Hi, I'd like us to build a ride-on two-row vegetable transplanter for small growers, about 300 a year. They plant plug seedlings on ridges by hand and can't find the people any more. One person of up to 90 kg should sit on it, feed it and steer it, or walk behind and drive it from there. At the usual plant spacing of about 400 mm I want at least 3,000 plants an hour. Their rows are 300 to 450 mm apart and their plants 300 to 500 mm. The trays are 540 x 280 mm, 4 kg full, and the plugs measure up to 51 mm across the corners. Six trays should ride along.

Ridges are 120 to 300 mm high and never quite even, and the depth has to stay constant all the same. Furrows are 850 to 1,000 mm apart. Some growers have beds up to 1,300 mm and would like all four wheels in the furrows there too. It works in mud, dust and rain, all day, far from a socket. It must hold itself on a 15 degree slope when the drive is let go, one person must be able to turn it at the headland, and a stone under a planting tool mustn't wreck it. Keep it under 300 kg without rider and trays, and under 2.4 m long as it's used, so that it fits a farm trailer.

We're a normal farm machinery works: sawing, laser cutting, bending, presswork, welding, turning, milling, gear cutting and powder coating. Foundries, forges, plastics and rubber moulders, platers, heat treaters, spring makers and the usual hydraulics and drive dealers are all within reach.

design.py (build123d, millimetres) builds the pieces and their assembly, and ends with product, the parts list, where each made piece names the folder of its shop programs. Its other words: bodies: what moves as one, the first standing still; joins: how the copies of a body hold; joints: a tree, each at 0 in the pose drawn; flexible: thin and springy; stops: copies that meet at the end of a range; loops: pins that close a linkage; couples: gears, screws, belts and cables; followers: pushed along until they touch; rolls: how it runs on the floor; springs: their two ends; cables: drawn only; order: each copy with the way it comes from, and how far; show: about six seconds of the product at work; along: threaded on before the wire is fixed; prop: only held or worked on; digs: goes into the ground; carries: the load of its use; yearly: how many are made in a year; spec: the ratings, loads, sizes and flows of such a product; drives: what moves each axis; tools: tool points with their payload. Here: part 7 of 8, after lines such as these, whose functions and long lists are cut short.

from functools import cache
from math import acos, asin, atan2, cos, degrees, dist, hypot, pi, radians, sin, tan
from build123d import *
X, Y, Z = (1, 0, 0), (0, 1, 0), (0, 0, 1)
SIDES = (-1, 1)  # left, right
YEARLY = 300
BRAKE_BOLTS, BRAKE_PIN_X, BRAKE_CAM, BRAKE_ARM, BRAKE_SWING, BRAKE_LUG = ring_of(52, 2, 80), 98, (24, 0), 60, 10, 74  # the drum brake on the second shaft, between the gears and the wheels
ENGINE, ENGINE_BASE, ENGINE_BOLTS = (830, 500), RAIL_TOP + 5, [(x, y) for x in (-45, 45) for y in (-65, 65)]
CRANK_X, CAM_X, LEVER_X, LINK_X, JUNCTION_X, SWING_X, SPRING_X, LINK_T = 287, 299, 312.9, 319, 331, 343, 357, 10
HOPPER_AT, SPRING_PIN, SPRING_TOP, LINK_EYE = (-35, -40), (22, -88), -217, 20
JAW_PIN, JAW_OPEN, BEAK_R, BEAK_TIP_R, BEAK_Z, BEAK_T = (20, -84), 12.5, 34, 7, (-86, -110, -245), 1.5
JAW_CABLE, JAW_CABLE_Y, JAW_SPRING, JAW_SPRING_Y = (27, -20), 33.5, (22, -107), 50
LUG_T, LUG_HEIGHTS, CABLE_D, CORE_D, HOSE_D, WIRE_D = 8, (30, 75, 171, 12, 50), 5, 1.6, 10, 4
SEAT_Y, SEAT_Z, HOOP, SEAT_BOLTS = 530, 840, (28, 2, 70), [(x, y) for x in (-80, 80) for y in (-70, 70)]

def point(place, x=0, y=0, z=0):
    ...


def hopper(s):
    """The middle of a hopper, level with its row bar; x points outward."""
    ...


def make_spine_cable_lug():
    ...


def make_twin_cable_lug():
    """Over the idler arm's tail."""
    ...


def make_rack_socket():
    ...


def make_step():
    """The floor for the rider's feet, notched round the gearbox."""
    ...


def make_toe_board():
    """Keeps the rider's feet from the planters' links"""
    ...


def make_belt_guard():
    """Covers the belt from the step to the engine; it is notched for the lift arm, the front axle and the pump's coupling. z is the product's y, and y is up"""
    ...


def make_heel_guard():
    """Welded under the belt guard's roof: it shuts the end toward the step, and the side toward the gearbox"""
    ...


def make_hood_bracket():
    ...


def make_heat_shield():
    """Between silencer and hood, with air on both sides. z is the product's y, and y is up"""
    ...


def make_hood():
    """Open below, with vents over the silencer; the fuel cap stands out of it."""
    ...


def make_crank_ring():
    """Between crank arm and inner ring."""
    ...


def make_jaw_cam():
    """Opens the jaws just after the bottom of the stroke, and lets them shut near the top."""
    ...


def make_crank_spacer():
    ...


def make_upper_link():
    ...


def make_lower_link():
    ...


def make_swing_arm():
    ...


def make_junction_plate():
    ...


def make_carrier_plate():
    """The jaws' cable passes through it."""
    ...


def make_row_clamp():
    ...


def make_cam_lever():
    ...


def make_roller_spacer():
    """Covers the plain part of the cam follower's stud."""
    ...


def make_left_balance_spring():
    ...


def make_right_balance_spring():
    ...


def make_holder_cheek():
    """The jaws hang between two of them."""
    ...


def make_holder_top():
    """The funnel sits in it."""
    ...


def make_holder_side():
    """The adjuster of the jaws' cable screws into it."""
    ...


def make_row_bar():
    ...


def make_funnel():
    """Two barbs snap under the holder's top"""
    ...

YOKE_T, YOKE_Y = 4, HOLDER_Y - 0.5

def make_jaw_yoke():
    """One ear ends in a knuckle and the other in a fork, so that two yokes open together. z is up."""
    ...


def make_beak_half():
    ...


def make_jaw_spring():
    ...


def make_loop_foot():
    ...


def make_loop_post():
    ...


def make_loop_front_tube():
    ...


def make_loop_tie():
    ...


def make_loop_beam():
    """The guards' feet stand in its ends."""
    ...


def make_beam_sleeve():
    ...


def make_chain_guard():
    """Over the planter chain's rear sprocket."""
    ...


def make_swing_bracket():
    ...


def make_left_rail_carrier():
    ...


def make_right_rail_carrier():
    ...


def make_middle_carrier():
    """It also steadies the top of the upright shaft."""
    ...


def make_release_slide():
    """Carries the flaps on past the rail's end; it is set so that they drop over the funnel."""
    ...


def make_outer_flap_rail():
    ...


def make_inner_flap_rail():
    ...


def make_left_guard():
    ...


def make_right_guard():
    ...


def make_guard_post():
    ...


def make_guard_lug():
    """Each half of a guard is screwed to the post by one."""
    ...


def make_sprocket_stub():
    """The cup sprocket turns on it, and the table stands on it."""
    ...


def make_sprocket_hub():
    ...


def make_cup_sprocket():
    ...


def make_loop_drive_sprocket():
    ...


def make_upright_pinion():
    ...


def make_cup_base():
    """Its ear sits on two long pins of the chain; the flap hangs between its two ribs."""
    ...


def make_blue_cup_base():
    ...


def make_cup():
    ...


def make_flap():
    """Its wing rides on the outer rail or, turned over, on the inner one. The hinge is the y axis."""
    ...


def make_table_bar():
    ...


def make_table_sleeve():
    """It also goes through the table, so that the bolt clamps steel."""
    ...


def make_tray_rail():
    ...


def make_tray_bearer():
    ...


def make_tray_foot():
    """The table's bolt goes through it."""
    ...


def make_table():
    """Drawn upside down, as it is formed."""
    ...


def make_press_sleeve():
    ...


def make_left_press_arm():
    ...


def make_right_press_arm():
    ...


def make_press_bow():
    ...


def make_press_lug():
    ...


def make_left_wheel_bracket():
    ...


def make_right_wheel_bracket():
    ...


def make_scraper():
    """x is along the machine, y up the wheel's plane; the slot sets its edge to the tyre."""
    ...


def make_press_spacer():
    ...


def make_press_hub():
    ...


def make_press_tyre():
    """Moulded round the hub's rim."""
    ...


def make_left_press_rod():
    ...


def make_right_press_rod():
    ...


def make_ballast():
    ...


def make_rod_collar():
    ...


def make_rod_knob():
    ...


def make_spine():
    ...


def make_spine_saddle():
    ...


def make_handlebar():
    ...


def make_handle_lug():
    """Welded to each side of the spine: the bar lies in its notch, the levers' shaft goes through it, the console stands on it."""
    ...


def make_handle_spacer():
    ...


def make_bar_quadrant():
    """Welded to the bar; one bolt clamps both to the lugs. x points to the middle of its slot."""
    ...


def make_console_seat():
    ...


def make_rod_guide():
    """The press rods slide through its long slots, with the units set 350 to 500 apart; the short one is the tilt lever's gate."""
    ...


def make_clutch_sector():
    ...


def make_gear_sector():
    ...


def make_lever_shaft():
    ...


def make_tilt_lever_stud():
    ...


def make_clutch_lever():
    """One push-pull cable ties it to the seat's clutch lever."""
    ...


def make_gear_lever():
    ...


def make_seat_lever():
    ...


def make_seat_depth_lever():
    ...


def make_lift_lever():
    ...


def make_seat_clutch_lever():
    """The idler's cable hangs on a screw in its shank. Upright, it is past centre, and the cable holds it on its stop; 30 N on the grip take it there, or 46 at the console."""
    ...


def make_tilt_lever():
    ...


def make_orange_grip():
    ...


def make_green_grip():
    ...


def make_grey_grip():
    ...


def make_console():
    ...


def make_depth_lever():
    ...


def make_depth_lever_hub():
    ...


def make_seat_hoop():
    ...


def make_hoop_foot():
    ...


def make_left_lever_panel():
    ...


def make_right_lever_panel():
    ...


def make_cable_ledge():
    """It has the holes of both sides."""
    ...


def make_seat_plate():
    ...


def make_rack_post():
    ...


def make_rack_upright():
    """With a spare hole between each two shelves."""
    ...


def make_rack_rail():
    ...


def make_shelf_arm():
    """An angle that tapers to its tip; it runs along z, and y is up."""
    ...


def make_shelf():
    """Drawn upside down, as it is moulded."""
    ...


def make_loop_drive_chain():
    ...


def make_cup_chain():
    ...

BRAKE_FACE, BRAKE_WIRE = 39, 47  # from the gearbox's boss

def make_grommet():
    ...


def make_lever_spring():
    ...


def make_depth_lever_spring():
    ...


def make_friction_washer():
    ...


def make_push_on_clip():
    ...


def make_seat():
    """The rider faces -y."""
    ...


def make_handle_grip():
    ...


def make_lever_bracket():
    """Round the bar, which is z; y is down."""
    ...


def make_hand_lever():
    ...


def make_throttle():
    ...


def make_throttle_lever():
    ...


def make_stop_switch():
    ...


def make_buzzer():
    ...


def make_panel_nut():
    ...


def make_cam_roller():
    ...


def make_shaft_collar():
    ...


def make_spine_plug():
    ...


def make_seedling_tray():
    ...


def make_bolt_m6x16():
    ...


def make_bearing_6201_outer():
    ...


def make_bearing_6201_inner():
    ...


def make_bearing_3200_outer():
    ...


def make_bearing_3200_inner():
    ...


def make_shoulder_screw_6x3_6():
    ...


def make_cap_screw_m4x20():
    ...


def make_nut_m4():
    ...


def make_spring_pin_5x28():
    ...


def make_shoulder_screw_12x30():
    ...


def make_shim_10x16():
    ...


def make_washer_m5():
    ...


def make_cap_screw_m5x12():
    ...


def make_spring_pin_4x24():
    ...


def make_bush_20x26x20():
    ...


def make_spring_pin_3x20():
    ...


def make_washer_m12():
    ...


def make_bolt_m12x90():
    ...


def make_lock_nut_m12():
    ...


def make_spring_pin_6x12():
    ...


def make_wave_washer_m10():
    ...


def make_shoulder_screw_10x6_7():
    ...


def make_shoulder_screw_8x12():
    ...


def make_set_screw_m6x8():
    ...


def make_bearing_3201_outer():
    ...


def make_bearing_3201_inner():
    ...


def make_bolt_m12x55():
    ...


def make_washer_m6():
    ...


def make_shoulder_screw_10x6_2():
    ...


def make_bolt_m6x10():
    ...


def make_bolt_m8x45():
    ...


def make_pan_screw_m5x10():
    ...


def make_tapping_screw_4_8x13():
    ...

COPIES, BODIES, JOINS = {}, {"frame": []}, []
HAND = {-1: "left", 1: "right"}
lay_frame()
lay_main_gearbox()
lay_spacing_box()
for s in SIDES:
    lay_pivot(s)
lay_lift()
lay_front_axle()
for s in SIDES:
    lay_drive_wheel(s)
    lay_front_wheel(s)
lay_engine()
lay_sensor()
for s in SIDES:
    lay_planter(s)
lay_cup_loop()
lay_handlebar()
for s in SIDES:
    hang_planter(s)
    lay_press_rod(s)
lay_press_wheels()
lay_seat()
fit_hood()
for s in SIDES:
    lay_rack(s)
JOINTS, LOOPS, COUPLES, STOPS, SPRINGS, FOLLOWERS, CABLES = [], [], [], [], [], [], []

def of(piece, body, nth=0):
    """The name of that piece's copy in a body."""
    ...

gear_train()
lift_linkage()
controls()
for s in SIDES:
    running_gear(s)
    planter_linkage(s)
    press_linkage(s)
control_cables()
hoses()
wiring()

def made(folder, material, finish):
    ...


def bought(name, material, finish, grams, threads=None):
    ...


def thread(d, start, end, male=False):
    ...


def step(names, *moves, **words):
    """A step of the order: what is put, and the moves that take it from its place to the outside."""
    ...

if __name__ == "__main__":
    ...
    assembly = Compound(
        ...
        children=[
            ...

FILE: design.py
            *[place * make_crank_ring() for place in COPIES["Crank ring"]],  # Crank ring
            *[place * make_jaw_cam() for place in COPIES["Jaw cam"]],  # Jaw cam
            *[place * make_bolt_m6x16() for place in COPIES["Bolt M6x16"]],  # Bolt M6x16
            *[place * make_crank_spacer() for place in COPIES["Crank spacer"]],  # Crank spacer
            *[place * make_upper_link() for place in COPIES["Upper link"]],  # Upper link
            *[place * make_bearing_6201_outer() for place in COPIES["Bearing 6201 outer"]],  # Bearing 6201 outer
            *[place * make_bearing_6201_inner() for place in COPIES["Bearing 6201 inner"]],  # Bearing 6201 inner
            *[place * make_bearing_3200_outer() for place in COPIES["Bearing 3200 outer"]],  # Bearing 3200 outer
            *[place * make_bearing_3200_inner() for place in COPIES["Bearing 3200 inner"]],  # Bearing 3200 inner
            *[place * make_shim_10x16() for place in COPIES["Shim 10x16"]],  # Shim 10x16
            *[place * make_cam_lever() for place in COPIES["Cam lever"]],  # Cam lever
            *[place * make_cam_roller() for place in COPIES["Cam roller"]],  # Cam roller
            *[place * make_roller_spacer() for place in COPIES["Roller spacer"]],  # Roller spacer
            *[place * make_lower_link() for place in COPIES["Lower link"]],  # Lower link
            *[place * make_junction_plate() for place in COPIES["Junction plate"]],  # Junction plate
            *[place * make_carrier_plate() for place in COPIES["Carrier plate"]],  # Carrier plate
            *[place * make_row_clamp() for place in COPIES["Row clamp"]],  # Row clamp
            *[place * make_holder_top() for place in COPIES["Holder top"]],  # Holder top
            *[place * make_row_bar() for place in COPIES["Row bar"]],  # Row bar
            *[place * make_holder_side() for place in COPIES["Holder side"]],  # Holder side
            *[place * make_holder_cheek() for place in COPIES["Holder cheek"]],  # Holder cheek
            *[place * make_jaw_yoke() for place in COPIES["Jaw yoke"]],  # Jaw yoke
            *[place * make_beak_half() for place in COPIES["Beak half"]],  # Beak half
            *[place * make_shoulder_screw_6x3_6() for place in COPIES["Shoulder screw 6x3.6"]],  # Shoulder screw 6x3.6
            *[place * make_cap_screw_m4x20() for place in COPIES["Cap screw M4x20"]],  # Cap screw M4x20
            *[place * make_nut_m4() for place in COPIES["Nut M4"]],  # Nut M4
            *[place * make_jaw_spring() for place in COPIES["Jaw spring"]],  # Jaw spring
            *[place * make_funnel() for place in COPIES["Funnel"]],  # Funnel
            *[place * make_spring_pin_5x28() for place in COPIES["Spring pin 5x28"]],  # Spring pin 5x28
            *[place * make_shoulder_screw_12x30() for place in COPIES["Shoulder screw 12x30"]],  # Shoulder screw 12x30
            *[place * make_loop_front_tube() for place in COPIES["Loop front tube"]],  # Loop front tube
            *[place * make_loop_beam() for place in COPIES["Loop beam"]],  # Loop beam
            *[place * make_middle_carrier() for place in COPIES["Middle carrier"]],  # Middle carrier
            *[place * make_loop_post() for place in COPIES["Loop post"]],  # Loop post
            *[place * make_loop_foot() for place in COPIES["Loop foot"]],  # Loop foot
            *[place * make_loop_tie() for place in COPIES["Loop tie"]],  # Loop tie
            *[place * make_swing_bracket() for place in COPIES["Swing bracket"]],  # Swing bracket
            *[place * make_left_rail_carrier() for place in COPIES["Left rail carrier"]],  # Left rail carrier
            *[place * make_beam_sleeve() for place in COPIES["Beam sleeve"]],  # Beam sleeve
            *[place * make_right_rail_carrier() for place in COPIES["Right rail carrier"]],  # Right rail carrier
            *[place * make_chain_guard() for place in COPIES["Chain guard"]],  # Chain guard
            *[place * make_outer_flap_rail() for place in COPIES["Outer flap rail"]],  # Outer flap rail
            *[place * make_inner_flap_rail() for place in COPIES["Inner flap rail"]],  # Inner flap rail
            *[place * make_guard_post() for place in COPIES["Guard post"]],  # Guard post
            *[place * make_guard_lug() for place in COPIES["Guard lug"]],  # Guard lug
            *[place * make_left_guard() for place in COPIES["Left guard"]],  # Left guard
            *[place * make_right_guard() for place in COPIES["Right guard"]],  # Right guard
            *[place * make_sprocket_stub() for place in COPIES["Sprocket stub"]],  # Sprocket stub
            *[place * make_release_slide() for place in COPIES["Release slide"]],  # Release slide
            *[place * make_washer_m5() for place in COPIES["Washer M5"]],  # Washer M5
            *[place * make_cap_screw_m5x12() for place in COPIES["Cap screw M5x12"]],  # Cap screw M5x12
            *[place * make_upright_pinion() for place in COPIES["Upright pinion"]],  # Upright pinion
            *[place * make_spring_pin_4x24() for place in COPIES["Spring pin 4x24"]],  # Spring pin 4x24
            *[place * make_sprocket_hub() for place in COPIES["Sprocket hub"]],  # Sprocket hub
            *[place * make_cup_sprocket() for place in COPIES["Cup sprocket"]],  # Cup sprocket
            *[place * make_loop_drive_sprocket() for place in COPIES["Loop drive sprocket"]],  # Loop drive sprocket
            *[place * make_bush_20x26x20() for place in COPIES["Bush 20x26x20"]],  # Bush 20x26x20
            *[place * make_loop_drive_chain() for place in COPIES["Loop drive chain"]],  # Loop drive chain
            *[place * make_cup_chain() for place in COPIES["Cup chain"]],  # Cup chain
            *[place * make_blue_cup_base() for place in COPIES["Blue cup base"]],  # Blue cup base
            *[place * make_flap() for place in COPIES["Flap"]],  # Flap
            *[place * make_spring_pin_3x20() for place in COPIES["Spring pin 3x20"]],  # Spring pin 3x20
            *[place * make_cup() for place in COPIES["Cup"]],  # Cup
            *[place * make_push_on_clip() for place in COPIES["Push-on clip"]],  # Push-on clip
            *[place * make_cup_base() for place in COPIES["Cup base"]],  # Cup base
            *[place * make_table_bar() for place in COPIES["Table bar"]],  # Table bar
            *[place * make_tray_rail() for place in COPIES["Tray rail"]],  # Tray rail
            *[place * make_tray_bearer() for place in COPIES["Tray bearer"]],  # Tray bearer
            *[place * make_tray_foot() for place in COPIES["Tray foot"]],  # Tray foot
            *[place * make_table_sleeve() for place in COPIES["Table sleeve"]],  # Table sleeve
            *[place * make_table() for place in COPIES["Table"]],  # Table
            *[place * make_seedling_tray() for place in COPIES["Seedling tray"]],  # Seedling tray
            *[place * make_spine() for place in COPIES["Spine"]],  # Spine
            *[place * make_handle_spacer() for place in COPIES["Handle spacer"]],  # Handle spacer
            *[place * make_lever_shaft() for place in COPIES["Lever shaft"]],  # Lever shaft
            *[place * make_tilt_lever_stud() for place in COPIES["Tilt lever stud"]],  # Tilt lever stud
            *[place * make_spine_saddle() for place in COPIES["Spine saddle"]],  # Spine saddle
            *[place * make_rod_guide() for place in COPIES["Rod guide"]],  # Rod guide
            *[place * make_console_seat() for place in COPIES["Console seat"]],  # Console seat
            *[place * make_handle_lug() for place in COPIES["Handle lug"]],  # Handle lug
            *[place * make_clutch_sector() for place in COPIES["Clutch sector"]],  # Clutch sector
            *[place * make_gear_sector() for place in COPIES["Gear sector"]],  # Gear sector
            *[place * make_spine_cable_lug() for place in COPIES["Spine cable lug"]],  # Spine cable lug
            *[place * make_twin_cable_lug() for place in COPIES["Twin cable lug"]],  # Twin cable lug
            *[place * make_spine_plug() for place in COPIES["Spine plug"]],  # Spine plug
            *[place * make_handlebar() for place in COPIES["Handlebar"]],  # Handlebar
            *[place * make_bar_quadrant() for place in COPIES["Bar quadrant"]],  # Bar quadrant
            *[place * make_washer_m12() for place in COPIES["Washer M12"]],  # Washer M12
            *[place * make_bolt_m12x90() for place in COPIES["Bolt M12x90"]],  # Bolt M12x90
            *[place * make_lock_nut_m12() for place in COPIES["Lock nut M12"]],  # Lock nut M12
            *[place * make_console() for place in COPIES["Console"]],  # Console
            *[place * make_stop_switch() for place in COPIES["Stop switch"]],  # Stop switch
            *[place * make_panel_nut() for place in COPIES["Panel nut"]],  # Panel nut
            *[place * make_buzzer() for place in COPIES["Buzzer"]],  # Buzzer
            *[place * make_friction_washer() for place in COPIES["Friction washer"]],  # Friction washer
            *[place * make_clutch_lever() for place in COPIES["Clutch lever"]],  # Clutch lever
            *[place * make_orange_grip() for place in COPIES["Orange grip"]],  # Orange grip
            *[place * make_spring_pin_6x12() for place in COPIES["Spring pin 6x12"]],  # Spring pin 6x12
            *[place * make_lever_spring() for place in COPIES["Lever spring"]],  # Lever spring
            *[place * make_gear_lever() for place in COPIES["Gear lever"]],  # Gear lever
            *[place * make_green_grip() for place in COPIES["Green grip"]],  # Green grip
            *[place * make_tilt_lever() for place in COPIES["Tilt lever"]],  # Tilt lever
            *[place * make_grey_grip() for place in COPIES["Grey grip"]],  # Grey grip
            *[place * make_wave_washer_m10() for place in COPIES["Wave washer M10"]],  # Wave washer M10
            *[place * make_shoulder_screw_10x6_7() for place in COPIES["Shoulder screw 10x6.7"]],  # Shoulder screw 10x6.7
            *[place * make_throttle() for place in COPIES["Throttle"]],  # Throttle
            *[place * make_throttle_lever() for place in COPIES["Throttle lever"]],  # Throttle lever
            *[place * make_lever_bracket() for place in COPIES["Lever bracket"]],  # Lever bracket
            *[place * make_hand_lever() for place in COPIES["Hand lever"]],  # Hand lever
            *[place * make_handle_grip() for place in COPIES["Handle grip"]],  # Handle grip
            *[place * make_depth_lever() for place in COPIES["Depth lever"]],  # Depth lever
            *[place * make_depth_lever_hub() for place in COPIES["Depth lever hub"]],  # Depth lever hub
            *[place * make_rod_knob() for place in COPIES["Rod knob"]],  # Rod knob
            *[place * make_depth_lever_spring() for place in COPIES["Depth lever spring"]],  # Depth lever spring
            *[place * make_shoulder_screw_8x12() for place in COPIES["Shoulder screw 8x12"]],  # Shoulder screw 8x12
            *[place * make_swing_arm() for place in COPIES["Swing arm"]],  # Swing arm
            *[place * make_left_balance_spring() for place in COPIES["Left balance spring"]],  # Left balance spring
            *[place * make_left_press_rod() for place in COPIES["Left press rod"]],  # Left press rod
            *[place * make_ballast() for place in COPIES["Ballast"]],  # Ballast
            *[place * make_rod_collar() for place in COPIES["Rod collar"]],  # Rod collar
            *[place * make_set_screw_m6x8() for place in COPIES["Set screw M6x8"]],  # Set screw M6x8
            *[place * make_right_balance_spring() for place in COPIES["Right balance spring"]],  # Right balance spring
            *[place * make_right_press_rod() for place in COPIES["Right press rod"]],  # Right press rod
            *[place * make_left_press_arm() for place in COPIES["Left press arm"]],  # Left press arm
            *[place * make_press_sleeve() for place in COPIES["Press sleeve"]],  # Press sleeve
            *[place * make_press_bow() for place in COPIES["Press bow"]],  # Press bow
            *[place * make_press_lug() for place in COPIES["Press lug"]],  # Press lug
            *[place * make_left_wheel_bracket() for place in COPIES["Left wheel bracket"]],  # Left wheel bracket
            *[place * make_right_wheel_bracket() for place in COPIES["Right wheel bracket"]],  # Right wheel bracket
            *[place * make_press_hub() for place in COPIES["Press hub"]],  # Press hub
            *[place * make_press_tyre() for place in COPIES["Press tyre"]],  # Press tyre
            *[place * make_bearing_3201_outer() for place in COPIES["Bearing 3201 outer"]],  # Bearing 3201 outer
            *[place * make_bearing_3201_inner() for place in COPIES["Bearing 3201 inner"]],  # Bearing 3201 inner
            *[place * make_press_spacer() for place in COPIES["Press spacer"]],  # Press spacer
            *[place * make_bolt_m12x55() for place in COPIES["Bolt M12x55"]],  # Bolt M12x55
            *[place * make_scraper() for place in COPIES["Scraper"]],  # Scraper
            *[place * make_washer_m6() for place in COPIES["Washer M6"]],  # Washer M6
            *[place * make_right_press_arm() for place in COPIES["Right press arm"]],  # Right press arm
            *[place * make_shaft_collar() for place in COPIES["Shaft collar"]],  # Shaft collar
            *[place * make_step() for place in COPIES["Step"]],  # Step
            *[place * make_toe_board() for place in COPIES["Toe board"]],  # Toe board
            *[place * make_grommet() for place in COPIES["Grommet"]],  # Grommet
            *[place * make_hoop_foot() for place in COPIES["Hoop foot"]],  # Hoop foot
            *[place * make_seat_hoop() for place in COPIES["Seat hoop"]],  # Seat hoop
            *[place * make_seat_plate() for place in COPIES["Seat plate"]],  # Seat plate
            *[place * make_left_lever_panel() for place in COPIES["Left lever panel"]],  # Left lever panel
            *[place * make_cable_ledge() for place in COPIES["Cable ledge"]],  # Cable ledge
            *[place * make_right_lever_panel() for place in COPIES["Right lever panel"]],  # Right lever panel
            *[place * make_seat_lever() for place in COPIES["Seat lever"]],  # Seat lever
            *[place * make_seat_depth_lever() for place in COPIES["Seat depth lever"]],  # Seat depth lever
            *[place * make_seat_clutch_lever() for place in COPIES["Seat clutch lever"]],  # Seat clutch lever
            *[place * make_lift_lever() for place in COPIES["Lift lever"]],  # Lift lever
            *[place * make_shoulder_screw_10x6_2() for place in COPIES["Shoulder screw 10x6.2"]],  # Shoulder screw 10x6.2
            *[place * make_seat() for place in COPIES["Seat"]],  # Seat
            *[place * make_belt_guard() for place in COPIES["Belt guard"]],  # Belt guard
            *[place * make_heel_guard() for place in COPIES["Heel guard"]],  # Heel guard
            *[place * make_bolt_m6x10() for place in COPIES["Bolt M6x10"]],  # Bolt M6x10
            *[place * make_hood_bracket() for place in COPIES["Hood bracket"]],  # Hood bracket
            *[place * make_heat_shield() for place in COPIES["Heat shield"]],  # Heat shield
            *[place * make_bolt_m8x45() for place in COPIES["Bolt M8x45"]],  # Bolt M8x45

            *[place * make_hood() for place in COPIES["Hood"]],  # Hood
            *[place * make_pan_screw_m5x10() for place in COPIES["Pan screw M5x10"]],  # Pan screw M5x10
            *[place * make_rack_post() for place in COPIES["Rack post"]],  # Rack post
            *[place * make_rack_upright() for place in COPIES["Rack upright"]],  # Rack upright
            *[place * make_rack_socket() for place in COPIES["Rack socket"]],  # Rack socket
            *[place * make_rack_rail() for place in COPIES["Rack rail"]],  # Rack rail
            *[place * make_shelf_arm() for place in COPIES["Shelf arm"]],  # Shelf arm
            *[place * make_shelf() for place in COPIES["Shelf"]],  # Shelf
            *[place * make_tapping_screw_4_8x13() for place in COPIES["Tapping screw 4.8x13"]],  # Tapping screw 4.8x13
        ]
    )


product = {
    "name": "Ride-on two-row vegetable transplanter",
    "yearly": YEARLY,
    "pieces": {
        "Frame rail": made("frame_rail", "structural steel S355", "black paint"),
        "Pump bracket": made("pump_bracket", "mild steel S235", "black paint"),
        "Axle cheek": made("axle_cheek", "mild steel S235", "black paint"),
        "Rail bridge": made("rail_bridge", "mild steel S235", "black paint"),
        "Engine rail": made("engine_rail", "mild steel S235", "black paint"),
        "Rear cross tube": made("rear_cross_tube", "mild steel S235", "black paint"),
        "Middle cross tube": made("middle_cross_tube", "mild steel S235", "black paint"),
        "Rack cross tube": made("rack_cross_tube", "mild steel S235", "black paint"),
        "Front cross tube": made("front_cross_tube", "structural steel S355", "black paint"),
        "Axle pin": made("axle_pin", "steel C45", "zinc steel"),
        "Axle boss": made("axle_boss", "mild steel S235", "black paint"),
        "Bumper": made("bumper", "mild steel S235", "black paint"),
        "Engine plate": made("engine_plate", "mild steel S235", "black paint"),
        "Valve plate": made("valve_plate", "mild steel S235", "black paint"),
        "Idler bracket": made("idler_bracket", "mild steel S235", "black paint"),
        "Idler foot": made("idler_foot", "mild steel S235", "black paint"),
        "Short cable lug": made("short_cable_lug", "mild steel S235", "ivory paint"),
        "Guide bracket": made("guide_bracket", "mild steel S235", "black paint"),
        "Lift cheek": made("lift_cheek", "mild steel S235", "black paint"),
        "Step leg": made("step_leg", "mild steel S235", "black paint"),
        "Step bearer": made("step_bearer", "mild steel S235", "black paint"),
        "Short sleeve": made("short_sleeve", "mild steel S235", "black paint"),
        "Bumper sleeve": made("bumper_sleeve", "mild steel S235", "black paint"),
        "Rail sleeve": made("rail_sleeve", "mild steel S235", "black paint"),
        "Cross tube sleeve": made("cross_tube_sleeve", "mild steel S235", "black paint"),
        "Hanger": made("hanger", "mild steel S235", "black paint"),
        "Swivel socket": made("swivel_socket", "mild steel S235", "black paint"),
        "Socket gusset": made("socket_gusset", "mild steel S235", "black paint"),
        "Tall cable lug": made("tall_cable_lug", "mild steel S235", "black paint"),
        "Cable lug": made("cable_lug", "mild steel S235", "black paint"),
        "Rocker cable lug": made("rocker_cable_lug", "mild steel S235", "black paint"),
        "Rocker bracket": made("rocker_bracket", "mild steel S235", "black paint"),
        "Shift cable lug": made("shift_cable_lug", "mild steel S235", "black paint"),
        "Spring lug": made("spring_lug", "mild steel S235", "black paint"),
        "Tube plug": bought("ribbed tube plug 25 x 40", "plastic", "black plastic", 6),
        "Rail plug": bought("ribbed tube plug 30 x 60", "plastic", "black plastic", 10),
        "Cable adjuster": bought("cable adjuster M8 x 20 with lock nut", "steel", "zinc steel", 8, [thread(8, (0, 0, 0), (0, 0, -12), True)]),
        "Cable splitter": bought("control cable splitter, two into one, 12 mm of lost motion", "PA6", "black plastic", 16),
        "Splitter slide": bought("control cable splitter, two into one, 12 mm of lost motion", "brass", "brass", 17),
        "Left gearbox half": made("left_gearbox_half", "aluminium A356", "aluminium"),
        "Seal 20x35": bought("shaft seal 20 x 35 x 7", "rubber NBR", "black rubber", 6),
        "Seal 15x26": bought("shaft seal 15 x 26 x 7", "rubber NBR", "black rubber", 6),
        "Seal 12x19": bought("shaft seal 12 x 19 x 5", "rubber NBR", "black rubber", 4),
        "Rod cover": made("rod_cover", "mild steel S235", "zinc steel"),
        "Bearing 6204 outer": {"bought": "BEARING 6204"},
        "Bearing 6204 inner": {"bought": "BEARING 6204"},
        "Bearing 6904 outer": bought("ball bearing 6904-2RS, 20 x 37 x 9", "bearing steel", "steel", 24),
        "Bearing 6904 inner": bought("ball bearing 6904-2RS, 20 x 37 x 9", "bearing steel", "steel", 13),
        "Bearing 6203 outer": {"bought": "BEARING 6203"},
        "Bearing 6203 inner": {"bought": "BEARING 6203"},
        "Bearing 6202 outer": {"bought": "BEARING 6202"},
        "Bearing 6202 inner": {"bought": "BEARING 6202"},
        "Idler pin": made("idler_pin", "steel C45", "steel"),
        "Right gearbox half": made("right_gearbox_half", "aluminium A356", "aluminium"),
        "Seal 17x30": bought("shaft seal 17 x 30 x 7", "rubber NBR", "black rubber", 6),
        "Reverse idler": made("reverse_idler", "steel C45", "steel"),
        "Circlip 12": bought("shaft circlip DIN 471 12 x 1, groove 11.5 x 1.1", "spring steel", "blackened steel", 0.5),
        "Second shaft": made("second_shaft", "steel C45", "steel"),
        "Second shaft washer": made("second_shaft_washer", "mild steel S235", "steel"),
        "Low gear": made("low_gear", "steel C45", "steel"),
        "Reverse gear": made("reverse_gear", "steel C45", "steel"),
        "Second shaft spacer": made("second_shaft_spacer", "mild steel S235", "steel"),
        "High gear": made("high_gear", "steel C45", "steel"),
        "Second pinion": made("second_pinion", "steel C45", "steel"),
        "Sprocket shaft": made("sprocket_shaft", "steel C45", "steel"),
        "Third shaft washer": made("third_shaft_washer", "mild steel S235", "steel"),
        "Gear spacer": made("gear_spacer", "mild steel S235", "steel"),
        "Final pinion": made("final_pinion", "steel C45", "steel"),
        "Third gear": made("third_gear", "steel C45", "steel"),
        "Input shaft": made("input_shaft", "steel C45", "steel"),
        "Sliding gear": made("sliding_gear", "steel C45", "steel"),
        "Road gear": made("road_gear", "steel C45", "steel"),
        "Shift fork": made("shift_fork", "mild steel S235", "zinc steel"),
        "Shift rod": made("shift_rod", "mild steel S235", "zinc steel"),
        "Shift spring": made("shift_spring", "spring steel", "steel"),
        "Half shaft": made("half_shaft", "steel C45", "steel"),
        "Spring seat": made("spring_seat", "mild steel S235", "steel"),
        "Clutch spring": made("clutch_spring", "spring steel", "steel"),
        "Clutch sleeve": made("clutch_sleeve", "steel C45", "steel"),
        "Clutch fork": made("clutch_fork", "structural steel S355", "zinc steel"),
        "Clutch rod": made("clutch_rod", "alloy steel 42CrMo4", "zinc steel"),
        "Final gear": made("final_gear", "steel C45", "steel"),
        "Bush 17x19x20": bought("wrapped bush 17 x 19 x 20, PTFE lined", "bronze", "bronze", 9),
        "Dowel 8x30": bought("hardened dowel pin ISO 8734 8 m6 x 30", "steel", "steel", 12),
        "Dowel 6x20": {"bought": "ISO2338 6x20"},
        "Cap screw M6x25": {"bought": "ISO4762 M6x25"},
        "Filler plug": bought("oil filler plug M16 with breather and return nipple", "plastic", "#e0b020 plastic", 10, [thread(16, (0, 0, 0), (0, 0, -14), True)]),
        "Sealing ring": bought("sealing ring DIN 7603 A 16 x 20 x 1.5", "aluminium", "aluminium", 0.5),
        "Suction fitting": bought("hose fitting M16 with strainer, for a 10 mm hose", "steel", "zinc steel", 35, [thread(16, (0, 0, 0), (0, 0, -14), True)]),
        "Brake drum": bought("brake drum 70 x 15, bore 15", "cast iron", "blackened steel", 350),
        "Brake plate": bought("drum brake plate 70 mm with shoes, cam and arm, 25 N m at 100 N", "aluminium", "aluminium", 330, [thread(8, (BRAKE_CAM[0] + BRAKE_ARM, BRAKE_LUG, BRAKE_WIRE), (BRAKE_CAM[0] + BRAKE_ARM, BRAKE_LUG - LUG_T, BRAKE_WIRE))]),
        "Brake arm": bought("drum brake plate 70 mm with shoes, cam and arm, 25 N m at 100 N", "steel", "zinc steel", 50),
        "Pump": bought("gear pump 1 cm3, 10 MPa, tang drive", "aluminium", "aluminium", 850),
        "Pump shaft": bought("gear pump 1 cm3, 10 MPa, tang drive", "steel", "steel", 17),
        "Pump coupling": bought("Oldham coupling 32 x 45, bore 18 with keyway 5, for a 5 mm tang", "steel", "blackened steel", 170, [thread(6, (-16, 0, 10), (-9, 0, 10))]),
        "Axle flange": made("axle_flange", "mild steel S235", "black paint"),
        "Flange rib": made("flange_rib", "mild steel S235", "black paint"),
        "Axle housing": made("axle_housing", "mild steel S235", "black paint"),
        "Bolt M10x25": {"bought": "ISO4017 M10x25"},
        "Input pulley": bought("V-belt pulley A 200, bore 15", "aluminium", "aluminium", 700),
        "Planter sprocket": made("planter_sprocket", "steel C45", "steel"),
        "Spacing shaft": made("spacing_shaft", "steel C45", "steel"),
        "Clutch sprocket": made("clutch_sprocket", "steel C45", "steel"),
        "Planting hub": made("planting_hub", "steel C45", "blackened steel"),
        "Planting sleeve": made("planting_sleeve", "steel C45", "blackened steel"),
        "Ratchet pin": made("ratchet_pin", "steel C45", "steel"),
        "Planting spring": made("planting_spring", "spring steel", "zinc steel"),
        "Spring cap": made("spring_cap", "mild steel S235", "zinc steel"),
        "Planting crank": made("planting_crank", "mild steel S235", "zinc steel"),
        "Stop disc hub": made("stop_disc_hub", "mild steel S235", "zinc steel"),
        "Stop disc": made("stop_disc", "mild steel S235", "zinc steel"),
        "Stop arm": made("stop_arm", "mild steel S235", "zinc steel"),
        "Stop post": made("stop_post", "mild steel S235", "zinc steel"),
        "Planting bracket": made("planting_bracket", "mild steel S235", "light grey paint"),
        "Circlip 17": bought("shaft circlip DIN 471 17 x 1, groove 16.2 x 1.1", "spring steel", "blackened steel", 0.8),
        "Spring pin 2.5x30": bought("slotted spring pin ISO 8752 2.5 x 30", "spring steel", "blackened steel", 0.7),
        "Drive sleeve": made("drive_sleeve", "steel C45", "zinc steel"),
        "Spring pin 6x28": bought("slotted spring pin ISO 8752 6 x 28", "spring steel", "blackened steel", 3.8),
        "Bolt M8x80": {"bought": "ISO4017 M8x80"},
        "Lock nut M8": {"bought": "ISO7040 M8"},
        "Left spacing box half": made("left_spacing_box_half", "aluminium A356", "aluminium"),
        "Bearing 6204 hex outer": bought("ball bearing 204 with 19 mm hexagon bore, sealed", "bearing steel", "steel", 75),
        "Bearing 6204 hex inner": bought("ball bearing 204 with 19 mm hexagon bore, sealed", "bearing steel", "steel", 30),
        "Right spacing box half": made("right_spacing_box_half", "aluminium A356", "aluminium"),
        "Bush 15x21x24": bought("flanged sintered bush 15 x 21 x 24", "sintered bronze", "bronze", 31),
        "Upright shaft": made("upright_shaft", "steel C45", "zinc steel"),
        "Upright spacer": made("upright_spacer", "mild steel S235", "steel"),
        "Upright mitre gear": bought("mitre gear module 2.5, 18 teeth, bore 15, hardened", "steel C45", "steel", 120),
        "Crank shaft": made("crank_shaft", "steel C45", "zinc steel"),
        "Wide spacing gear": made("wide_spacing_gear", "steel C45", "steel"),
        "Close spacing gear": made("close_spacing_gear", "steel C45", "steel"),
        "Middle spacing gear": made("middle_spacing_gear", "steel C45", "steel"),
        "Crank mitre gear": bought("mitre gear module 2.5, 18 teeth, hexagon bore 19, hardened", "steel C45", "steel", 80),
        "Mitre spacer": made("mitre_spacer", "mild steel S235", "steel"),
        "Spacing cluster": made("spacing_cluster", "steel C45", "steel"),
        "Spacing fork": made("spacing_fork", "mild steel S235", "zinc steel"),
        "Spacing rod": made("spacing_rod", "mild steel S235", "zinc steel"),
        "Ball knob": bought("ball knob 25 with tolerance ring, for 8 mm rod", "PA6", "black plastic", 12),
        "Ball plunger": bought("ball plunger M8 x 16, slot, steel, 15 to 30 N", "steel", "blackened steel", 4.8, [thread(8, (0, 0, -16), (0, 0, 0), True)]),
        "Plunger ball": bought("ball plunger M8 x 16, slot, steel, 15 to 30 N", "steel", "steel", 0.4),
        "Crank flange": made("crank_flange", "mild steel S235", "grey paint"),
        "Crank housing": made("crank_housing", "mild steel S235", "grey paint"),
        "Bolt M8x20": {"bought": "ISO4017 M8x20"},
        "Planter chain": bought("roller chain 06B-1, 120 pitches", "steel", "grey steel", 470),
        "Pivot sleeve": made("pivot_sleeve", "mild steel S235", "black paint"),
        "Pivot end plate": made("pivot_end_plate", "mild steel S235", "black paint"),
        "Outer track tube": made("outer_track_tube", "mild steel S235", "black paint"),
        "Clamp pad": made("clamp_pad", "mild steel S235", "black paint"),
        "Lift arm": made("lift_arm", "mild steel S235", "black paint"),
        "Bush 50x55x25": bought("wrapped bush 50 x 55 x 25", "bronze", "bronze", 80),
        "Bolt M8x12": {"bought": "ISO4017 M8x12"},
        "Lift cylinder": bought("hydraulic cylinder 50/25 x 55, eye ends, 7 MPa", "steel", "black paint", 2100),
        "Lift rod": bought("hydraulic cylinder 50/25 x 55, eye ends, 7 MPa", "steel", "chrome", 1150),
        "Cylinder pin": made("cylinder_pin", "steel C45", "zinc steel"),
        "Circlip 20": bought("shaft circlip DIN 471 20 x 1.2, groove 19 x 1.3", "spring steel", "blackened steel", 1.3),
        "Beam eye": made("beam_eye", "mild steel S235", "zinc steel"),
        "Tie eye": made("tie_eye", "mild steel S235", "zinc steel"),
        "Tie rod": made("tie_rod", "mild steel S235", "zinc steel"),
        "Tilt cylinder": bought("hydraulic cylinder 40/18 x 48, eye ends, 7 MPa", "steel", "black paint", 1400),
        "Tilt rod": bought("hydraulic cylinder 40/18 x 48, eye ends, 7 MPa", "steel", "chrome", 730),
        "Beam hub": made("beam_hub", "structural steel S355", "blackened steel"),
        "Guide bar": made("guide_bar", "structural steel S355", "blackened steel"),
        "Lift beam": made("lift_beam", "alloy steel 42CrMo4", "zinc steel"),
        "Spring pin 6x45": bought("slotted spring pin ISO 8752 6 x 45", "spring steel", "blackened steel", 6.2),
        "Circlip 30": bought("shaft circlip DIN 471 30 x 1.5, groove 28.6 x 1.6", "spring steel", "blackened steel", 3.3),
        "Arm pin": made("arm_pin", "steel C45", "zinc steel"),
        "Valve": bought("two-spool hydraulic valve, lift spool sprung to lower and tilt spool centred with 15 N, 7 MPa relief, load checks", "cast iron", "grey paint", 1700),
        "Valve spool": bought("two-spool hydraulic valve, lift spool sprung to lower and tilt spool centred with 15 N, 7 MPa relief, load checks", "steel", "chrome", 45),
        "Cap screw M6x65": {"bought": "ISO4762 M6x65"},
        "Lock nut M6": {"bought": "ISO7040 M6"},
        "Case shell": made("case_shell", "steel DC01", "#2747b5 paint"),
        "Case boss": made("case_boss", "mild steel S235", "#2747b5 paint"),
        "Case doubler": made("case_doubler", "mild steel S235", "#2747b5 paint"),
        "Inner track tube": made("inner_track_tube", "mild steel S235", "blue paint"),
        "Bearing 6205 outer": {"bought": "BEARING 6205"},
        "Bearing 6205 inner": {"bought": "BEARING 6205"},
        "Case pinion": made("case_pinion", "steel C45", "steel"),
        "Track shaft": made("track_shaft", "steel C45", "zinc steel"),
        "Wheel shaft": made("wheel_shaft", "steel C45", "zinc steel"),
        "Key 8x7x50": bought("parallel key DIN 6885 A 8 x 7 x 50", "steel C45", "steel", 21),
        "Wheel sprocket": made("wheel_sprocket", "steel C45", "steel"),
        "Case chain": bought("roller chain 08B-1, 98 pitches", "steel", "grey steel", 860),
        "Shoulder screw 6x3.8": bought("shoulder screw 6 x 3.8, M5, 12.9", "alloy steel", "blackened steel", 4, [thread(5, (0, 0, -3.8), (0, 0, -13.3), True)]),
        "Weld stud M6x10": bought("weld stud ISO 13918 PT M6 x 10", "steel", "steel", 2, [thread(6, (0, 0, 0), (0, 0, 10), True)]),
        "Chain tensioner": {**made("chain_tensioner", "spring steel", "blackened steel"), "flexible": True},
        "Lock nut M5": {"bought": "ISO7040 M5"},
        "Case plug": bought("blanking plug 26.5", "plastic", "#2747b5 plastic", 4),
        "Washer M10": {"bought": "ISO7089 M10"},
        "Bolt M10x16": {"bought": "ISO4017 M10x16"},
        "Wheel hub": made("wheel_hub", "mild steel S235", "black paint"),
        "Wheel rim": made("wheel_rim", "mild steel S235", "black paint"),
        "Spoke": made("spoke", "mild steel S235", "black paint"),
        "Drive tyre": made("drive_tyre", "rubber NR", "#2e2b28 rubber"),
        "Bolt M8x60": {"bought": "ISO4017 M8x60"},
        "Bolt M8x35": {"bought": "ISO4017 M8x35"},
        "Front track bar": made("front_track_bar", "mild steel S235", "black paint"),
        "Leg socket": made("leg_socket", "mild steel S235", "black paint"),
        "Nut plate": made("nut_plate", "mild steel S235", "black paint"),
        "Front leg": made("front_leg", "structural steel S355", "blackened steel"),
        "Stub arm": made("stub_arm", "mild steel S235", "blackened steel"),
        "Stub axle": made("stub_axle", "mild steel S235", "blackened steel"),
        "Bolt M8x16": {"bought": "ISO4017 M8x16"},
        "Front rim": bought("pneumatic wheel 3.50-7, 350 x 80, ball bearings, bore 20", "steel", "white paint", 1300),
        "Front tyre": bought("pneumatic wheel 3.50-7, 350 x 80, ball bearings, bore 20", "rubber", "#262524 rubber", 1700),
        "Engine": bought("petrol motor 98 cc, four-stroke, recoil start, 1.5 kW at its 1700 rpm geared shaft, 12 V lighting coil", "cast aluminium", "aluminium", 9500, [thread(8, (x, y, 0), (x, y, 16)) for x, y in ENGINE_BOLTS]),
        "Engine covers": bought("petrol motor 98 cc, four-stroke, recoil start, 1.5 kW at its 1700 rpm geared shaft, 12 V lighting coil", "pressed steel", "black paint", 2600),
        "Engine shaft": bought("petrol motor 98 cc, four-stroke, recoil start, 1.5 kW at its 1700 rpm geared shaft, 12 V lighting coil", "steel", "steel", 190),
        "Engine pulley": bought("V-belt pulley A 70, bore 18, keyway 5", "cast iron", "blackened steel", 420),
        "Large washer M8": bought("large washer ISO 7093 M8", "steel", "zinc steel", 6),
        "V-belt": bought("V-belt A 37, 13 x 8", "rubber CR", "black rubber", 110),
        "Idler arm": made("idler_arm", "mild steel S235", "zinc steel"),
        "Idler spring": made("idler_spring", "spring steel", "zinc steel"),
        "Belt idler centre": bought("flat idler pulley 44 x 22 with sealed bearing, bore 10", "steel", "steel", 40),
        "Belt idler": bought("flat idler pulley 44 x 22 with sealed bearing, bore 10", "steel", "zinc steel", 130),
        "Bolt M10x40": {"bought": "ISO4017 M10x40"},
        "Shoulder screw 10x8.2": bought("shoulder screw 10 x 8.2, M8, 12.9, with locking patch", "alloy steel", "blackened steel", 16, [thread(8, (0, 0, -8.2), (0, 0, -16.2), True)]),
        "Shoulder screw 10x12": bought("shoulder screw 10 x 12, M8, 12.9, with locking patch", "alloy steel", "blackened steel", 18, [thread(8, (0, 0, -12), (0, 0, -20), True)]),
        "Sensor sleeve": made("sensor_sleeve", "mild steel S235", "black paint"),
        "Skid": made("skid", "mild steel S235", "black paint"),
        "Skid bar": made("skid_bar", "mild steel S235", "zinc steel"),
        "Sensor finger": made("sensor_finger", "mild steel S235", "black paint"),
        "Sensor stop": made("sensor_stop", "mild steel S235", "black paint"),
        "Pivot bar": made("pivot_bar", "mild steel S235", "zinc steel"),
        "Pivot flag": made("pivot_flag", "mild steel S235", "zinc steel"),
        "Sensor spring": made("sensor_spring", "spring steel", "zinc steel"),
        "Depth rocker": made("depth_rocker", "mild steel S235", "zinc steel"),
        "Cable stop": made("cable_stop", "mild steel S235", "zinc steel"),
        "Ridge switch": bought("sealed microswitch 5 A with sprung plunger", "plastic", "black plastic", 10),
        "Switch plunger": bought("sealed microswitch 5 A with sprung plunger", "plastic", "black plastic", 1),
        "Pan screw M3x16": {"bought": "ISO7045 M3x16"},
        "Crank arm": made("crank_arm", "structural steel S355", "zinc steel"),
        "Crank ring": made("crank_ring", "mild steel S235", "zinc steel"),
        "Jaw cam": made("jaw_cam", "steel C45", "steel"),
        "Bolt M6x16": {"bought": "ISO4017 M6x16"},
        "Crank spacer": made("crank_spacer", "mild steel S235", "zinc steel"),
        "Upper link": made("upper_link", "mild steel S235", "zinc steel"),
        "Bearing 6201 outer": {"bought": "BEARING 6201"},
        "Bearing 6201 inner": {"bought": "BEARING 6201"},
        "Bearing 3200 outer": bought("double-row ball bearing 3200-2RS, 10 x 30 x 14", "bearing steel", "steel", 33),
        "Bearing 3200 inner": bought("double-row ball bearing 3200-2RS, 10 x 30 x 14", "bearing steel", "steel", 17),
        "Shim 10x16": bought("shim ring DIN 988 10 x 16 x 1", "steel", "steel", 1),
        "Cam lever": made("cam_lever", "mild steel S235", "zinc steel"),
        "Cam roller": bought("cam follower KR16, stud M6", "steel", "steel", 18, [thread(6, (0, 0, 8), (0, 0, 16), True)]),
        "Roller spacer": made("roller_spacer", "mild steel S235", "zinc steel"),
        "Lower link": made("lower_link", "mild steel S235", "zinc steel"),
        "Junction plate": made("junction_plate", "mild steel S235", "zinc steel"),
        "Carrier plate": {**made("carrier_plate", "mild steel S235", "zinc steel"), "threads": [thread(8, (*SPRING_PIN, 0), (*SPRING_PIN, LINK_T))]},
        "Row clamp": made("row_clamp", "mild steel S235", "zinc steel"),
        "Holder top": made("holder_top", "mild steel S235", "zinc steel"),
        "Row bar": made("row_bar", "structural steel S355", "zinc steel"),
        "Holder side": made("holder_side", "mild steel S235", "zinc steel"),
        "Holder cheek": made("holder_cheek", "mild steel S235", "zinc steel"),
        "Jaw yoke": {**made("jaw_yoke", "stainless steel 304", "stainless steel"), "threads": [thread(4, (JAW_SPRING[0], k * YOKE_Y, JAW_SPRING[1]), (JAW_SPRING[0], k * (YOKE_Y - YOKE_T), JAW_SPRING[1])) for k in SIDES]},
        "Beak half": made("beak_half", "stainless steel 304", "stainless steel"),
        "Shoulder screw 6x3.6": bought("shoulder screw 6 x 3.6, M4, 12.9, with locking patch", "alloy steel", "blackened steel", 3, [thread(4, (0, 0, -3.6), (0, 0, -7.6), True)]),
        "Cap screw M4x20": {"bought": "ISO4762 M4x20"},
        "Nut M4": {"bought": "ISO4032 M4"},
        "Jaw spring": made("jaw_spring", "spring steel", "zinc steel"),
        "Funnel": made("funnel", "PP", "#e9e9e4 plastic"),
        "Spring pin 5x28": bought("slotted spring pin ISO 8752 5 x 28", "spring steel", "blackened steel", 2.7),
        "Shoulder screw 12x30": bought("shoulder screw 12 x 30, M10, 12.9, with locking patch", "alloy steel", "blackened steel", 44, [thread(10, (0, 0, -30), (0, 0, -40), True)]),
        "Loop front tube": made("loop_front_tube", "mild steel S235", "light grey paint"),
        "Loop beam": made("loop_beam", "mild steel S235", "light grey paint"),
        "Middle carrier": made("middle_carrier", "mild steel S235", "light grey paint"),
        "Loop post": made("loop_post", "mild steel S235", "light grey paint"),
        "Loop foot": made("loop_foot", "mild steel S235", "light grey paint"),
        "Loop tie": made("loop_tie", "mild steel S235", "light grey paint"),
        "Swing bracket": made("swing_bracket", "mild steel S235", "light grey paint"),
        "Left rail carrier": made("left_rail_carrier", "mild steel S235", "light grey paint"),
        "Beam sleeve": made("beam_sleeve", "mild steel S235", "light grey paint"),
        "Right rail carrier": made("right_rail_carrier", "mild steel S235", "light grey paint"),
        "Chain guard": made("chain_guard", "mild steel S235", "light grey paint"),
        "Outer flap rail": made("outer_flap_rail", "mild steel S235", "light grey paint"),
        "Inner flap rail": made("inner_flap_rail", "mild steel S235", "light grey paint"),
        "Guard post": made("guard_post", "mild steel S235", "white paint"),
        "Guard lug": made("guard_lug", "mild steel S235", "white paint"),
        "Left guard": made("left_guard", "structural steel S355", "white paint"),
        "Right guard": made("right_guard", "structural steel S355", "white paint"),
        "Sprocket stub": made("sprocket_stub", "steel C45", "blackened steel"),
        "Release slide": made("release_slide", "mild steel S235", "zinc steel"),
        "Washer M5": {"bought": "ISO7089 M5"},
        "Cap screw M5x12": {"bought": "ISO4762 M5x12"},
        "Upright pinion": made("upright_pinion", "steel C45", "steel"),
        "Spring pin 4x24": bought("slotted spring pin ISO 8752 4 x 24", "spring steel", "blackened steel", 1.5),
        "Sprocket hub": made("sprocket_hub", "mild steel S235", "zinc steel"),
        "Cup sprocket": made("cup_sprocket", "mild steel S235", "zinc steel"),
        "Loop drive sprocket": made("loop_drive_sprocket", "mild steel S235", "zinc steel"),
        "Bush 20x26x20": bought("flanged sintered bush 20 x 26 x 20", "sintered bronze", "bronze", 33),
        "Loop drive chain": bought("roller chain 06B-1, 118 pitches", "steel", "grey steel", 450),
        "Cup chain": bought("roller chain 10B-1, 130 pitches, two extended pins at every fifth link", "steel", "grey steel", 2000),
        "Blue cup base": made("cup_base", "PP", "#a9d3e8 plastic"),
        "Flap": made("flap", "PP", "#dfe3e0 plastic"),
        "Spring pin 3x20": bought("slotted spring pin ISO 8752 3 x 20", "spring steel", "blackened steel", 0.7),
        "Cup": made("cup", "PP", "#dfe3e0 plastic"),
        "Push-on clip": bought("push-on fastener for a 5 mm pin", "spring steel", "zinc steel", 0.2),
        "Cup base": made("cup_base", "PP", "clear"),
        "Table bar": made("table_bar", "mild steel S235", "#2f5fc4 paint"),
        "Tray rail": made("tray_rail", "mild steel S235", "#2f5fc4 paint"),
        "Tray bearer": made("tray_bearer", "mild steel S235", "#2f5fc4 paint"),
        "Tray foot": made("tray_foot", "mild steel S235", "#2f5fc4 paint"),
        "Table sleeve": made("table_sleeve", "mild steel S235", "#2f5fc4 paint"),
        "Table": made("table", "ASA", "#2f5fc4 plastic"),
        "Seedling tray": {**bought("plug tray 540 x 280, 72 cells", "PS", "#1b1b1d plastic", 160), "prop": True},
        "Spine": made("spine", "structural steel S355", "ivory paint"),
        "Handle spacer": made("handle_spacer", "mild steel S235", "ivory paint"),
        "Lever shaft": made("lever_shaft", "mild steel S235", "ivory paint"),
        "Tilt lever stud": made("tilt_lever_stud", "mild steel S235", "ivory paint"),
        "Spine saddle": made("spine_saddle", "structural steel S355", "ivory paint"),
        "Rod guide": made("rod_guide", "mild steel S235", "ivory paint"),
        "Console seat": made("console_seat", "mild steel S235", "ivory paint"),
        "Handle lug": made("handle_lug", "mild steel S235", "ivory paint"),
        "Clutch sector": made("clutch_sector", "mild steel S235", "ivory paint"),
        "Gear sector": made("gear_sector", "mild steel S235", "ivory paint"),
        "Spine cable lug": made("cable_lug", "mild steel S235", "ivory paint"),
        "Twin cable lug": made("twin_cable_lug", "mild steel S235", "black paint"),
        "Spine plug": bought("ribbed tube plug 42", "plastic", "black plastic", 6),
        "Handlebar": made("handlebar", "structural steel S355", "ivory paint"),
        "Bar quadrant": made("bar_quadrant", "mild steel S235", "ivory paint"),
        "Washer M12": {"bought": "ISO7089 M12"},
        "Bolt M12x90": {"bought": "ISO4017 M12x90"},
        "Lock nut M12": {"bought": "ISO7040 M12"},
        "Console": made("console", "ASA", "#b4b7b5 plastic"),
        "Stop switch": bought("engine stop switch, latching, 16 mm, earths the ignition", "plastic", "#dfe3e8 plastic", 15, [{**thread(16, (0, 0, 0), (0, 0, -15), True), "pitch": 1}]),
        "Panel nut": bought("panel nut M16 x 1", "brass", "nickel", 2, [{**thread(16, (0, 0, 0), (0, 0, 3)), "pitch": 1}]),
        "Buzzer": bought("panel buzzer 12 V 20 mA, 16 mm, with mute cap", "plastic", "#dfe3e8 plastic", 12, [{**thread(16, (0, 0, 0), (0, 0, -15), True), "pitch": 1}]),
        "Friction washer": bought("friction washer 10.2 x 28 x 1", "fibre", "#6b4a2f plastic", 1),
        "Clutch lever": made("clutch_lever", "structural steel S355", "dark grey paint"),
        "Orange grip": made("orange_grip", "TPE", "#f0602a plastic"),
        "Spring pin 6x12": bought("slotted spring pin ISO 8752 6 x 12", "spring steel", "blackened steel", 1.6),
        "Lever spring": bought("pack of four disc springs DIN 2093 A20 in series, pressed from 6.2 to 5 mm, 1370 N", "spring steel 51CrV4", "blackened steel", 8),
        "Gear lever": made("gear_lever", "structural steel S355", "dark grey paint"),
        "Green grip": made("orange_grip", "TPE", "#1f9a48 plastic"),
        "Tilt lever": made("tilt_lever", "structural steel S355", "black paint"),
        "Grey grip": made("orange_grip", "TPE", "#55585c plastic"),
        "Wave washer M10": {"bought": "DIN137 M10"},
        "Shoulder screw 10x6.7": bought("shoulder screw 10 x 6.7, M8, 12.9, with locking patch", "alloy steel", "blackened steel", 15, [thread(8, (0, 0, -6.7), (0, 0, -14.7), True)]),
        "Throttle": bought("friction throttle lever with clamp for 22.2 bar", "plastic", "black plastic", 60),
        "Throttle lever": bought("friction throttle lever with clamp for 22.2 bar", "plastic", "black plastic", 20),
        "Lever bracket": bought("clutch hand lever with return spring and clamp for 22.2 bar", "aluminium", "ivory paint", 90),
        "Hand lever": bought("clutch hand lever with return spring and clamp for 22.2 bar", "aluminium", "black paint", 60),
        "Handle grip": bought("ribbed handlebar grip 22.2 x 120", "rubber", "#252527 rubber", 70),
        "Depth lever": made("depth_lever", "structural steel S355", "zinc steel"),
        "Depth lever hub": made("depth_lever_hub", "mild steel S235", "zinc steel"),
        "Rod knob": made("rod_knob", "TPE", "black plastic"),
        "Depth lever spring": bought("disc spring DIN 2093 A16, pressed from 1.25 to 1 mm, 1000 N", "spring steel 51CrV4", "blackened steel", 1),
        "Shoulder screw 8x12": bought("shoulder screw 8 x 12, M6, 12.9, with locking patch", "alloy steel", "blackened steel", 10, [thread(6, (0, 0, -12), (0, 0, -18), True)]),
        "Swing arm": made("swing_arm", "mild steel S235", "zinc steel"),
        "Left balance spring": made("left_balance_spring", "spring steel", "zinc steel"),
        "Left press rod": made("left_press_rod", "structural steel S355", "zinc steel"),
        "Ballast": made("ballast", "mild steel S235", "#2a2f3a paint"),
        "Rod collar": made("rod_collar", "mild steel S235", "zinc steel"),
        "Set screw M6x8": {"bought": "ISO4026 M6x8"},
        "Right balance spring": made("right_balance_spring", "spring steel", "zinc steel"),
        "Right press rod": made("right_press_rod", "structural steel S355", "zinc steel"),
        "Left press arm": made("left_press_arm", "structural steel S355", "black paint"),
        "Press sleeve": made("press_sleeve", "mild steel S235", "black paint"),
        "Press bow": made("press_bow", "mild steel S235", "black paint"),
        "Press lug": made("press_lug", "mild steel S235", "black paint"),
        "Left wheel bracket": made("left_wheel_bracket", "mild steel S235", "black paint"),
        "Right wheel bracket": made("right_wheel_bracket", "mild steel S235", "black paint"),
        "Press hub": made("press_hub", "PA6-GF30", "white plastic"),
        "Press tyre": made("press_tyre", "rubber NR", "black rubber"),
        "Bearing 3201 outer": bought("double-row ball bearing 3201-2RS, 12 x 32 x 16", "bearing steel", "steel", 40),
        "Bearing 3201 inner": bought("double-row ball bearing 3201-2RS, 12 x 32 x 16", "bearing steel", "steel", 14),
        "Press spacer": made("press_spacer", "mild steel S235", "zinc steel"),
        "Bolt M12x55": {"bought": "ISO4017 M12x55"},
        "Scraper": made("scraper", "mild steel S235", "dark grey paint"),
        "Washer M6": {"bought": "ISO7089 M6"},
        "Right press arm": made("right_press_arm", "structural steel S355", "black paint"),
        "Shaft collar": bought("set collar DIN 705, 16 x 28 x 12", "steel", "zinc steel", 35, [thread(6, (14, 0, 6), (8, 0, 6))]),
        "Step": made("step", "mild steel S235", "ivory paint"),
        "Toe board": made("toe_board", "mild steel S235", "ivory paint"),
        "Grommet": bought("rubber grommet for a 32 mm hole in 4 mm plate", "rubber", "black rubber", 6),
        "Hoop foot": made("hoop_foot", "mild steel S235", "ivory paint"),
        "Seat hoop": made("seat_hoop", "mild steel S235", "ivory paint"),
        "Seat plate": made("seat_plate", "mild steel S235", "ivory paint"),
        "Left lever panel": made("left_lever_panel", "mild steel S235", "ivory paint"),
        "Cable ledge": made("cable_ledge", "mild steel S235", "ivory paint"),
        "Right lever panel": made("right_lever_panel", "mild steel S235", "ivory paint"),
        "Seat lever": made("seat_lever", "structural steel S355", "black paint"),
        "Seat depth lever": made("seat_depth_lever", "structural steel S355", "black paint"),
        "Seat clutch lever": made("seat_clutch_lever", "structural steel S355", "black paint"),
        "Lift lever": made("lift_lever", "structural steel S355", "black paint"),
        "Shoulder screw 10x6.2": bought("shoulder screw 10 x 6.2, M8, 12.9, with locking patch", "alloy steel", "blackened steel", 15, [thread(8, (0, 0, -6.2), (0, 0, -14.2), True)]),
        "Seat": bought("pan seat with backrest, vinyl on foam, four M8 threads", "foam", "#4a4d52 plastic", 3200, [thread(8, (x, y, 0), (x, y, 16)) for x, y in SEAT_BOLTS]),
        "Belt guard": made("belt_guard", "mild steel S235", "black paint"),
        "Heel guard": made("heel_guard", "mild steel S235", "black paint"),
        "Bolt M6x10": {"bought": "ISO4017 M6x10"},
        "Hood bracket": made("hood_bracket", "mild steel S235", "black paint"),
        "Heat shield": made("heat_shield", "steel DC01", "black paint"),
        "Bolt M8x45": {"bought": "ISO4017 M8x45"},
        "Hood": made("hood", "ASA", "#2f5fc4 plastic"),
        "Pan screw M5x10": {"bought": "ISO7045 M5x10"},
        "Rack post": made("rack_post", "structural steel S355", "ivory paint"),
        "Rack upright": made("rack_upright", "mild steel S235", "ivory paint"),
        "Rack socket": made("swivel_socket", "mild steel S235", "ivory paint"),
        "Rack rail": made("rack_rail", "mild steel S235", "ivory paint"),
        "Shelf arm": made("shelf_arm", "mild steel S235", "ivory paint"),
        "Shelf": made("shelf", "PP", "#f1eee8 plastic"),
        "Tapping screw 4.8x13": {"bought": "TAPPING 4.8x13"},
    },
    "bodies": BODIES,
    "joins": JOINS,
    "joints": JOINTS,
    "stops": STOPS,
    "loops": LOOPS,
    "couples": COUPLES,
    "followers": FOLLOWERS,
    "springs": SPRINGS,
    "rolls": {"along": Y, "wheels": [[f"{HAND[s]} {wheel}", f"{tyre}-{1 + (s > 0)}"] for wheel, tyre in (("wheel", "Drive tyre"), ("front wheel", "Front tyre")) for s in SIDES], "driven_by": "left wheel"},
    # The engine gives 8.4 N m at 1700 rpm: through 57 to 1 the crank shaft turns at 30 rpm, through 231 to 1 the wheels at 7.3.
    # The planter sprocket's shear pin lets go at 74 N m on the crank shaft, and sets its rating. The pump, on the engine's shaft, gives 1.7 l/min at 7 MPa.
    "drives": [
        {"joint": "crank", "by": ["Engine-1", "Engine shaft-1"], "rated": 35, "peak": 70, "speed": 178},
        {"joint": "lift", "by": ["Lift cylinder-1", "Lift rod-1"], "rated": 12000, "peak": 13700, "speed": 14},
        {"joint": "tilt rod", "by": ["Tilt cylinder-1", "Tilt rod-1"], "rated": 6400, "peak": 7000, "speed": 22},
    ],
    "tools": [{"on": of("Beak half", f"{HAND[s]} outer jaw"), "at": point(hopper(s), z=BEAK_Z[2]), "payload_kg": 0.1} for s in SIDES],
    # Ignition: the engine's magneto; either stop switch, at the console or at the seat, earths its primary through a two-core lead.
    # 12 V, 1 A: the engine's lighting coil; one lead takes it to the ridge switch, another on to the buzzer (20 mA) and back to earth.
    # There is no battery, controller or board: levers, cables and the skid work the clutches, the gears and the valve.
    "cables": CABLES,
    "order": [
        {"group": "frame", "steps": [
            step("Frame rail-1"),
            step("Rear cross tube-1", (70, 0, 0)),
            step("Frame rail-2", (0, 1120, 0)),
            step("Middle cross tube-1", (450, 0, 0)),
            step("Rack cross tube-1", (650, 0, 0)),
            step("Rail bridge-1, Rail bridge-2", (0, 0, -10)),
            step("Axle cheek-1", (0, 0, 100)),
            step("Axle cheek-2", (0, 0, 100)),
            step("Engine rail-1, Engine rail-2", (0, 0, 100)),
            step("Bumper-1", (560, 0, 0)),
            step("Bumper sleeve-1, Bumper sleeve-2", (0, 40, 0)),
            step("Engine plate-1", (0, 0, 50)),
            step("Pump bracket-1", (0, 0, 130)),
            step("Valve plate-1", (0, 0, 120)),
            step("Idler foot-1", (0, 0, 160)),
            step("Guide bracket-1", (0, 0, 260)),
            step("Lift cheek-1", (0, 0, 220)),
            step("Step leg-1, Step leg-2", (0, 0, 220)),
            step("Step bearer-1", (0, 860, 0)),
            step("Short sleeve-1, Short sleeve-2, Short sleeve-3, Short sleeve-4", (0, 0, 60)),
            step("Rail sleeve-1, Rail sleeve-2, Rail sleeve-3, Rail sleeve-4", (0, 0, -100)),
            step("Cross tube sleeve-1, Cross tube sleeve-2, Cross tube sleeve-3, Cross tube sleeve-4", (0, 0, 260)),
            step("Hanger-1, Hanger-2", (-250, 0, 0)),
            step("Socket gusset-1", (0, 0, -150)),
            step("Socket gusset-2", (0, 0, 220)),
            step("Swivel socket-1", (0, 0, 300)),
            step("Tall cable lug-1", (550, 0, 0)),
            step("Lift cheek-2", (0, 0, 220)),
            step("Step leg-3, Step leg-4", (0, 0, 220)),
            step("Step bearer-2", (0, 860, 0)),
            step("Short sleeve-5, Short sleeve-6, Short sleeve-7, Short sleeve-8", (0, 0, 60)),
            step("Rail sleeve-5, Rail sleeve-6, Rail sleeve-7, Rail sleeve-8", (0, 0, -150)),
            step("Cross tube sleeve-5, Cross tube sleeve-6, Cross tube sleeve-7, Cross tube sleeve-8", (0, 0, 260)),
            step("Hanger-3, Hanger-4", (250, 0, 0)),
            step("Socket gusset-3", (0, 0, -150)),
            step("Socket gusset-4", (0, 0, 220)),
            step("Swivel socket-2", (0, 0, 300)),
            step("Tall cable lug-2", (0, 0, 260)),
            step("Cable lug-1, Cable lug-2", (0, 680, 0)),
            step("Rocker cable lug-1", (0, -490, 0)),
            step("Rocker bracket-1", (550, 0, 0)),
            step("Shift cable lug-1", (250, 0, 0)),
            step("Spring lug-2", (260, 0, 0)),
            step("Tall cable lug-3, Tall cable lug-4, Tall cable lug-5", (0, 0, -170)),
        ]},
        step("@frame"),
        {"group": "front axle", "steps": [step("Front cross tube-1"), step("Axle boss-1", (0, 50, 0)), step("Bush 15x21x24-2", (0, -30, 0)), step("Bush 15x21x24-3", (0, 30, 0))]},
        step("@front axle", (0, 0, 250)),
        step("Axle pin-1", (0, -85, 0), (0, 0, -140)),
        step("Spring pin 4x24-3", (24, 0, 0), (0, 0, -140)),
        step("Cable splitter-1, Splitter slide-1", (0, 0, -130)),
        step("Bolt M8x12-1", (0, 650, 0)),
        step("Cable splitter-2, Splitter slide-2", (0, 0, -130)),
        step("Bolt M8x12-2", (0, 650, 0)),
        step("Cable splitter-3, Splitter slide-3", (0, 0, -130)),
        step("Bolt M8x12-3", (0, 15, 0), (0, 0, -90)),
        step("Bolt M8x80-5, Bolt M8x80-7", (0, 0, -170)),
        {"group": "left press unit", "steps": [
            {"group": "left press arm", "steps": [step("Left press arm-1"), step("Press sleeve-1", (-90, 0, 0)), step("Press lug-1", (-10, 0, 0)), step("Press bow-1", (0, 0, 120)), step("Left wheel bracket-1", (-48.699, 0, 120.534)), step("Right wheel bracket-1", (74.921, 0, 185.437))]},
            step("@left press arm"),
            step("Press spacer-1", (250.34, 0, 101.144)),
            {"group": "left row left wheel", "steps": [step("Press hub-1"), step("Press tyre-1", (-101.99, 0, -41.207)), step("Bearing 3201 outer-1, Bearing 3201 inner-1", (74.175, 0, 29.969))]},
            step("@left row left wheel", (15, 0, 0), (0, 510, 0)),
            step("Bolt M12x55-3", (268.883, 0, 108.636)),
            step("Lock nut M12-2", (-46.359, 0, -18.73)),
            step("Lock nut M6-8", (0, 3, 0), (0, 0, -130)),
            step("Scraper-1", (-92.718, 0, -37.461)),
            step("Washer M6-1", (0, -10, 0)),
            step("Bolt M6x16-7", (0, -30, 0)),
            step("Press spacer-2", (0, 0, 190)),
            {"group": "left row right wheel", "steps": [step("Press hub-2"), step("Press tyre-2", (101.99, 0, -41.207)), step("Bearing 3201 outer-2, Bearing 3201 inner-2", (-74.175, 0, 29.969))]},
            step("@left row right wheel", (-14, 0, 0), (-71.175, 0, -176.165)),
            step("Bolt M12x55-4", (-68.612, 0, 27.721), (0, 0, 170)),
            step("Lock nut M12-3", (46.359, 0, -18.73)),
            step("Lock nut M6-9", (0, 3, 0), (0, 0, -130)),
            step("Scraper-2", (101.99, 0, -41.207)),
            step("Washer M6-2", (0, -20, 0)),
            step("Bolt M6x16-8", (0, -30, 0)),
        ]},
        step("@left press unit", (0, 0, 500)),
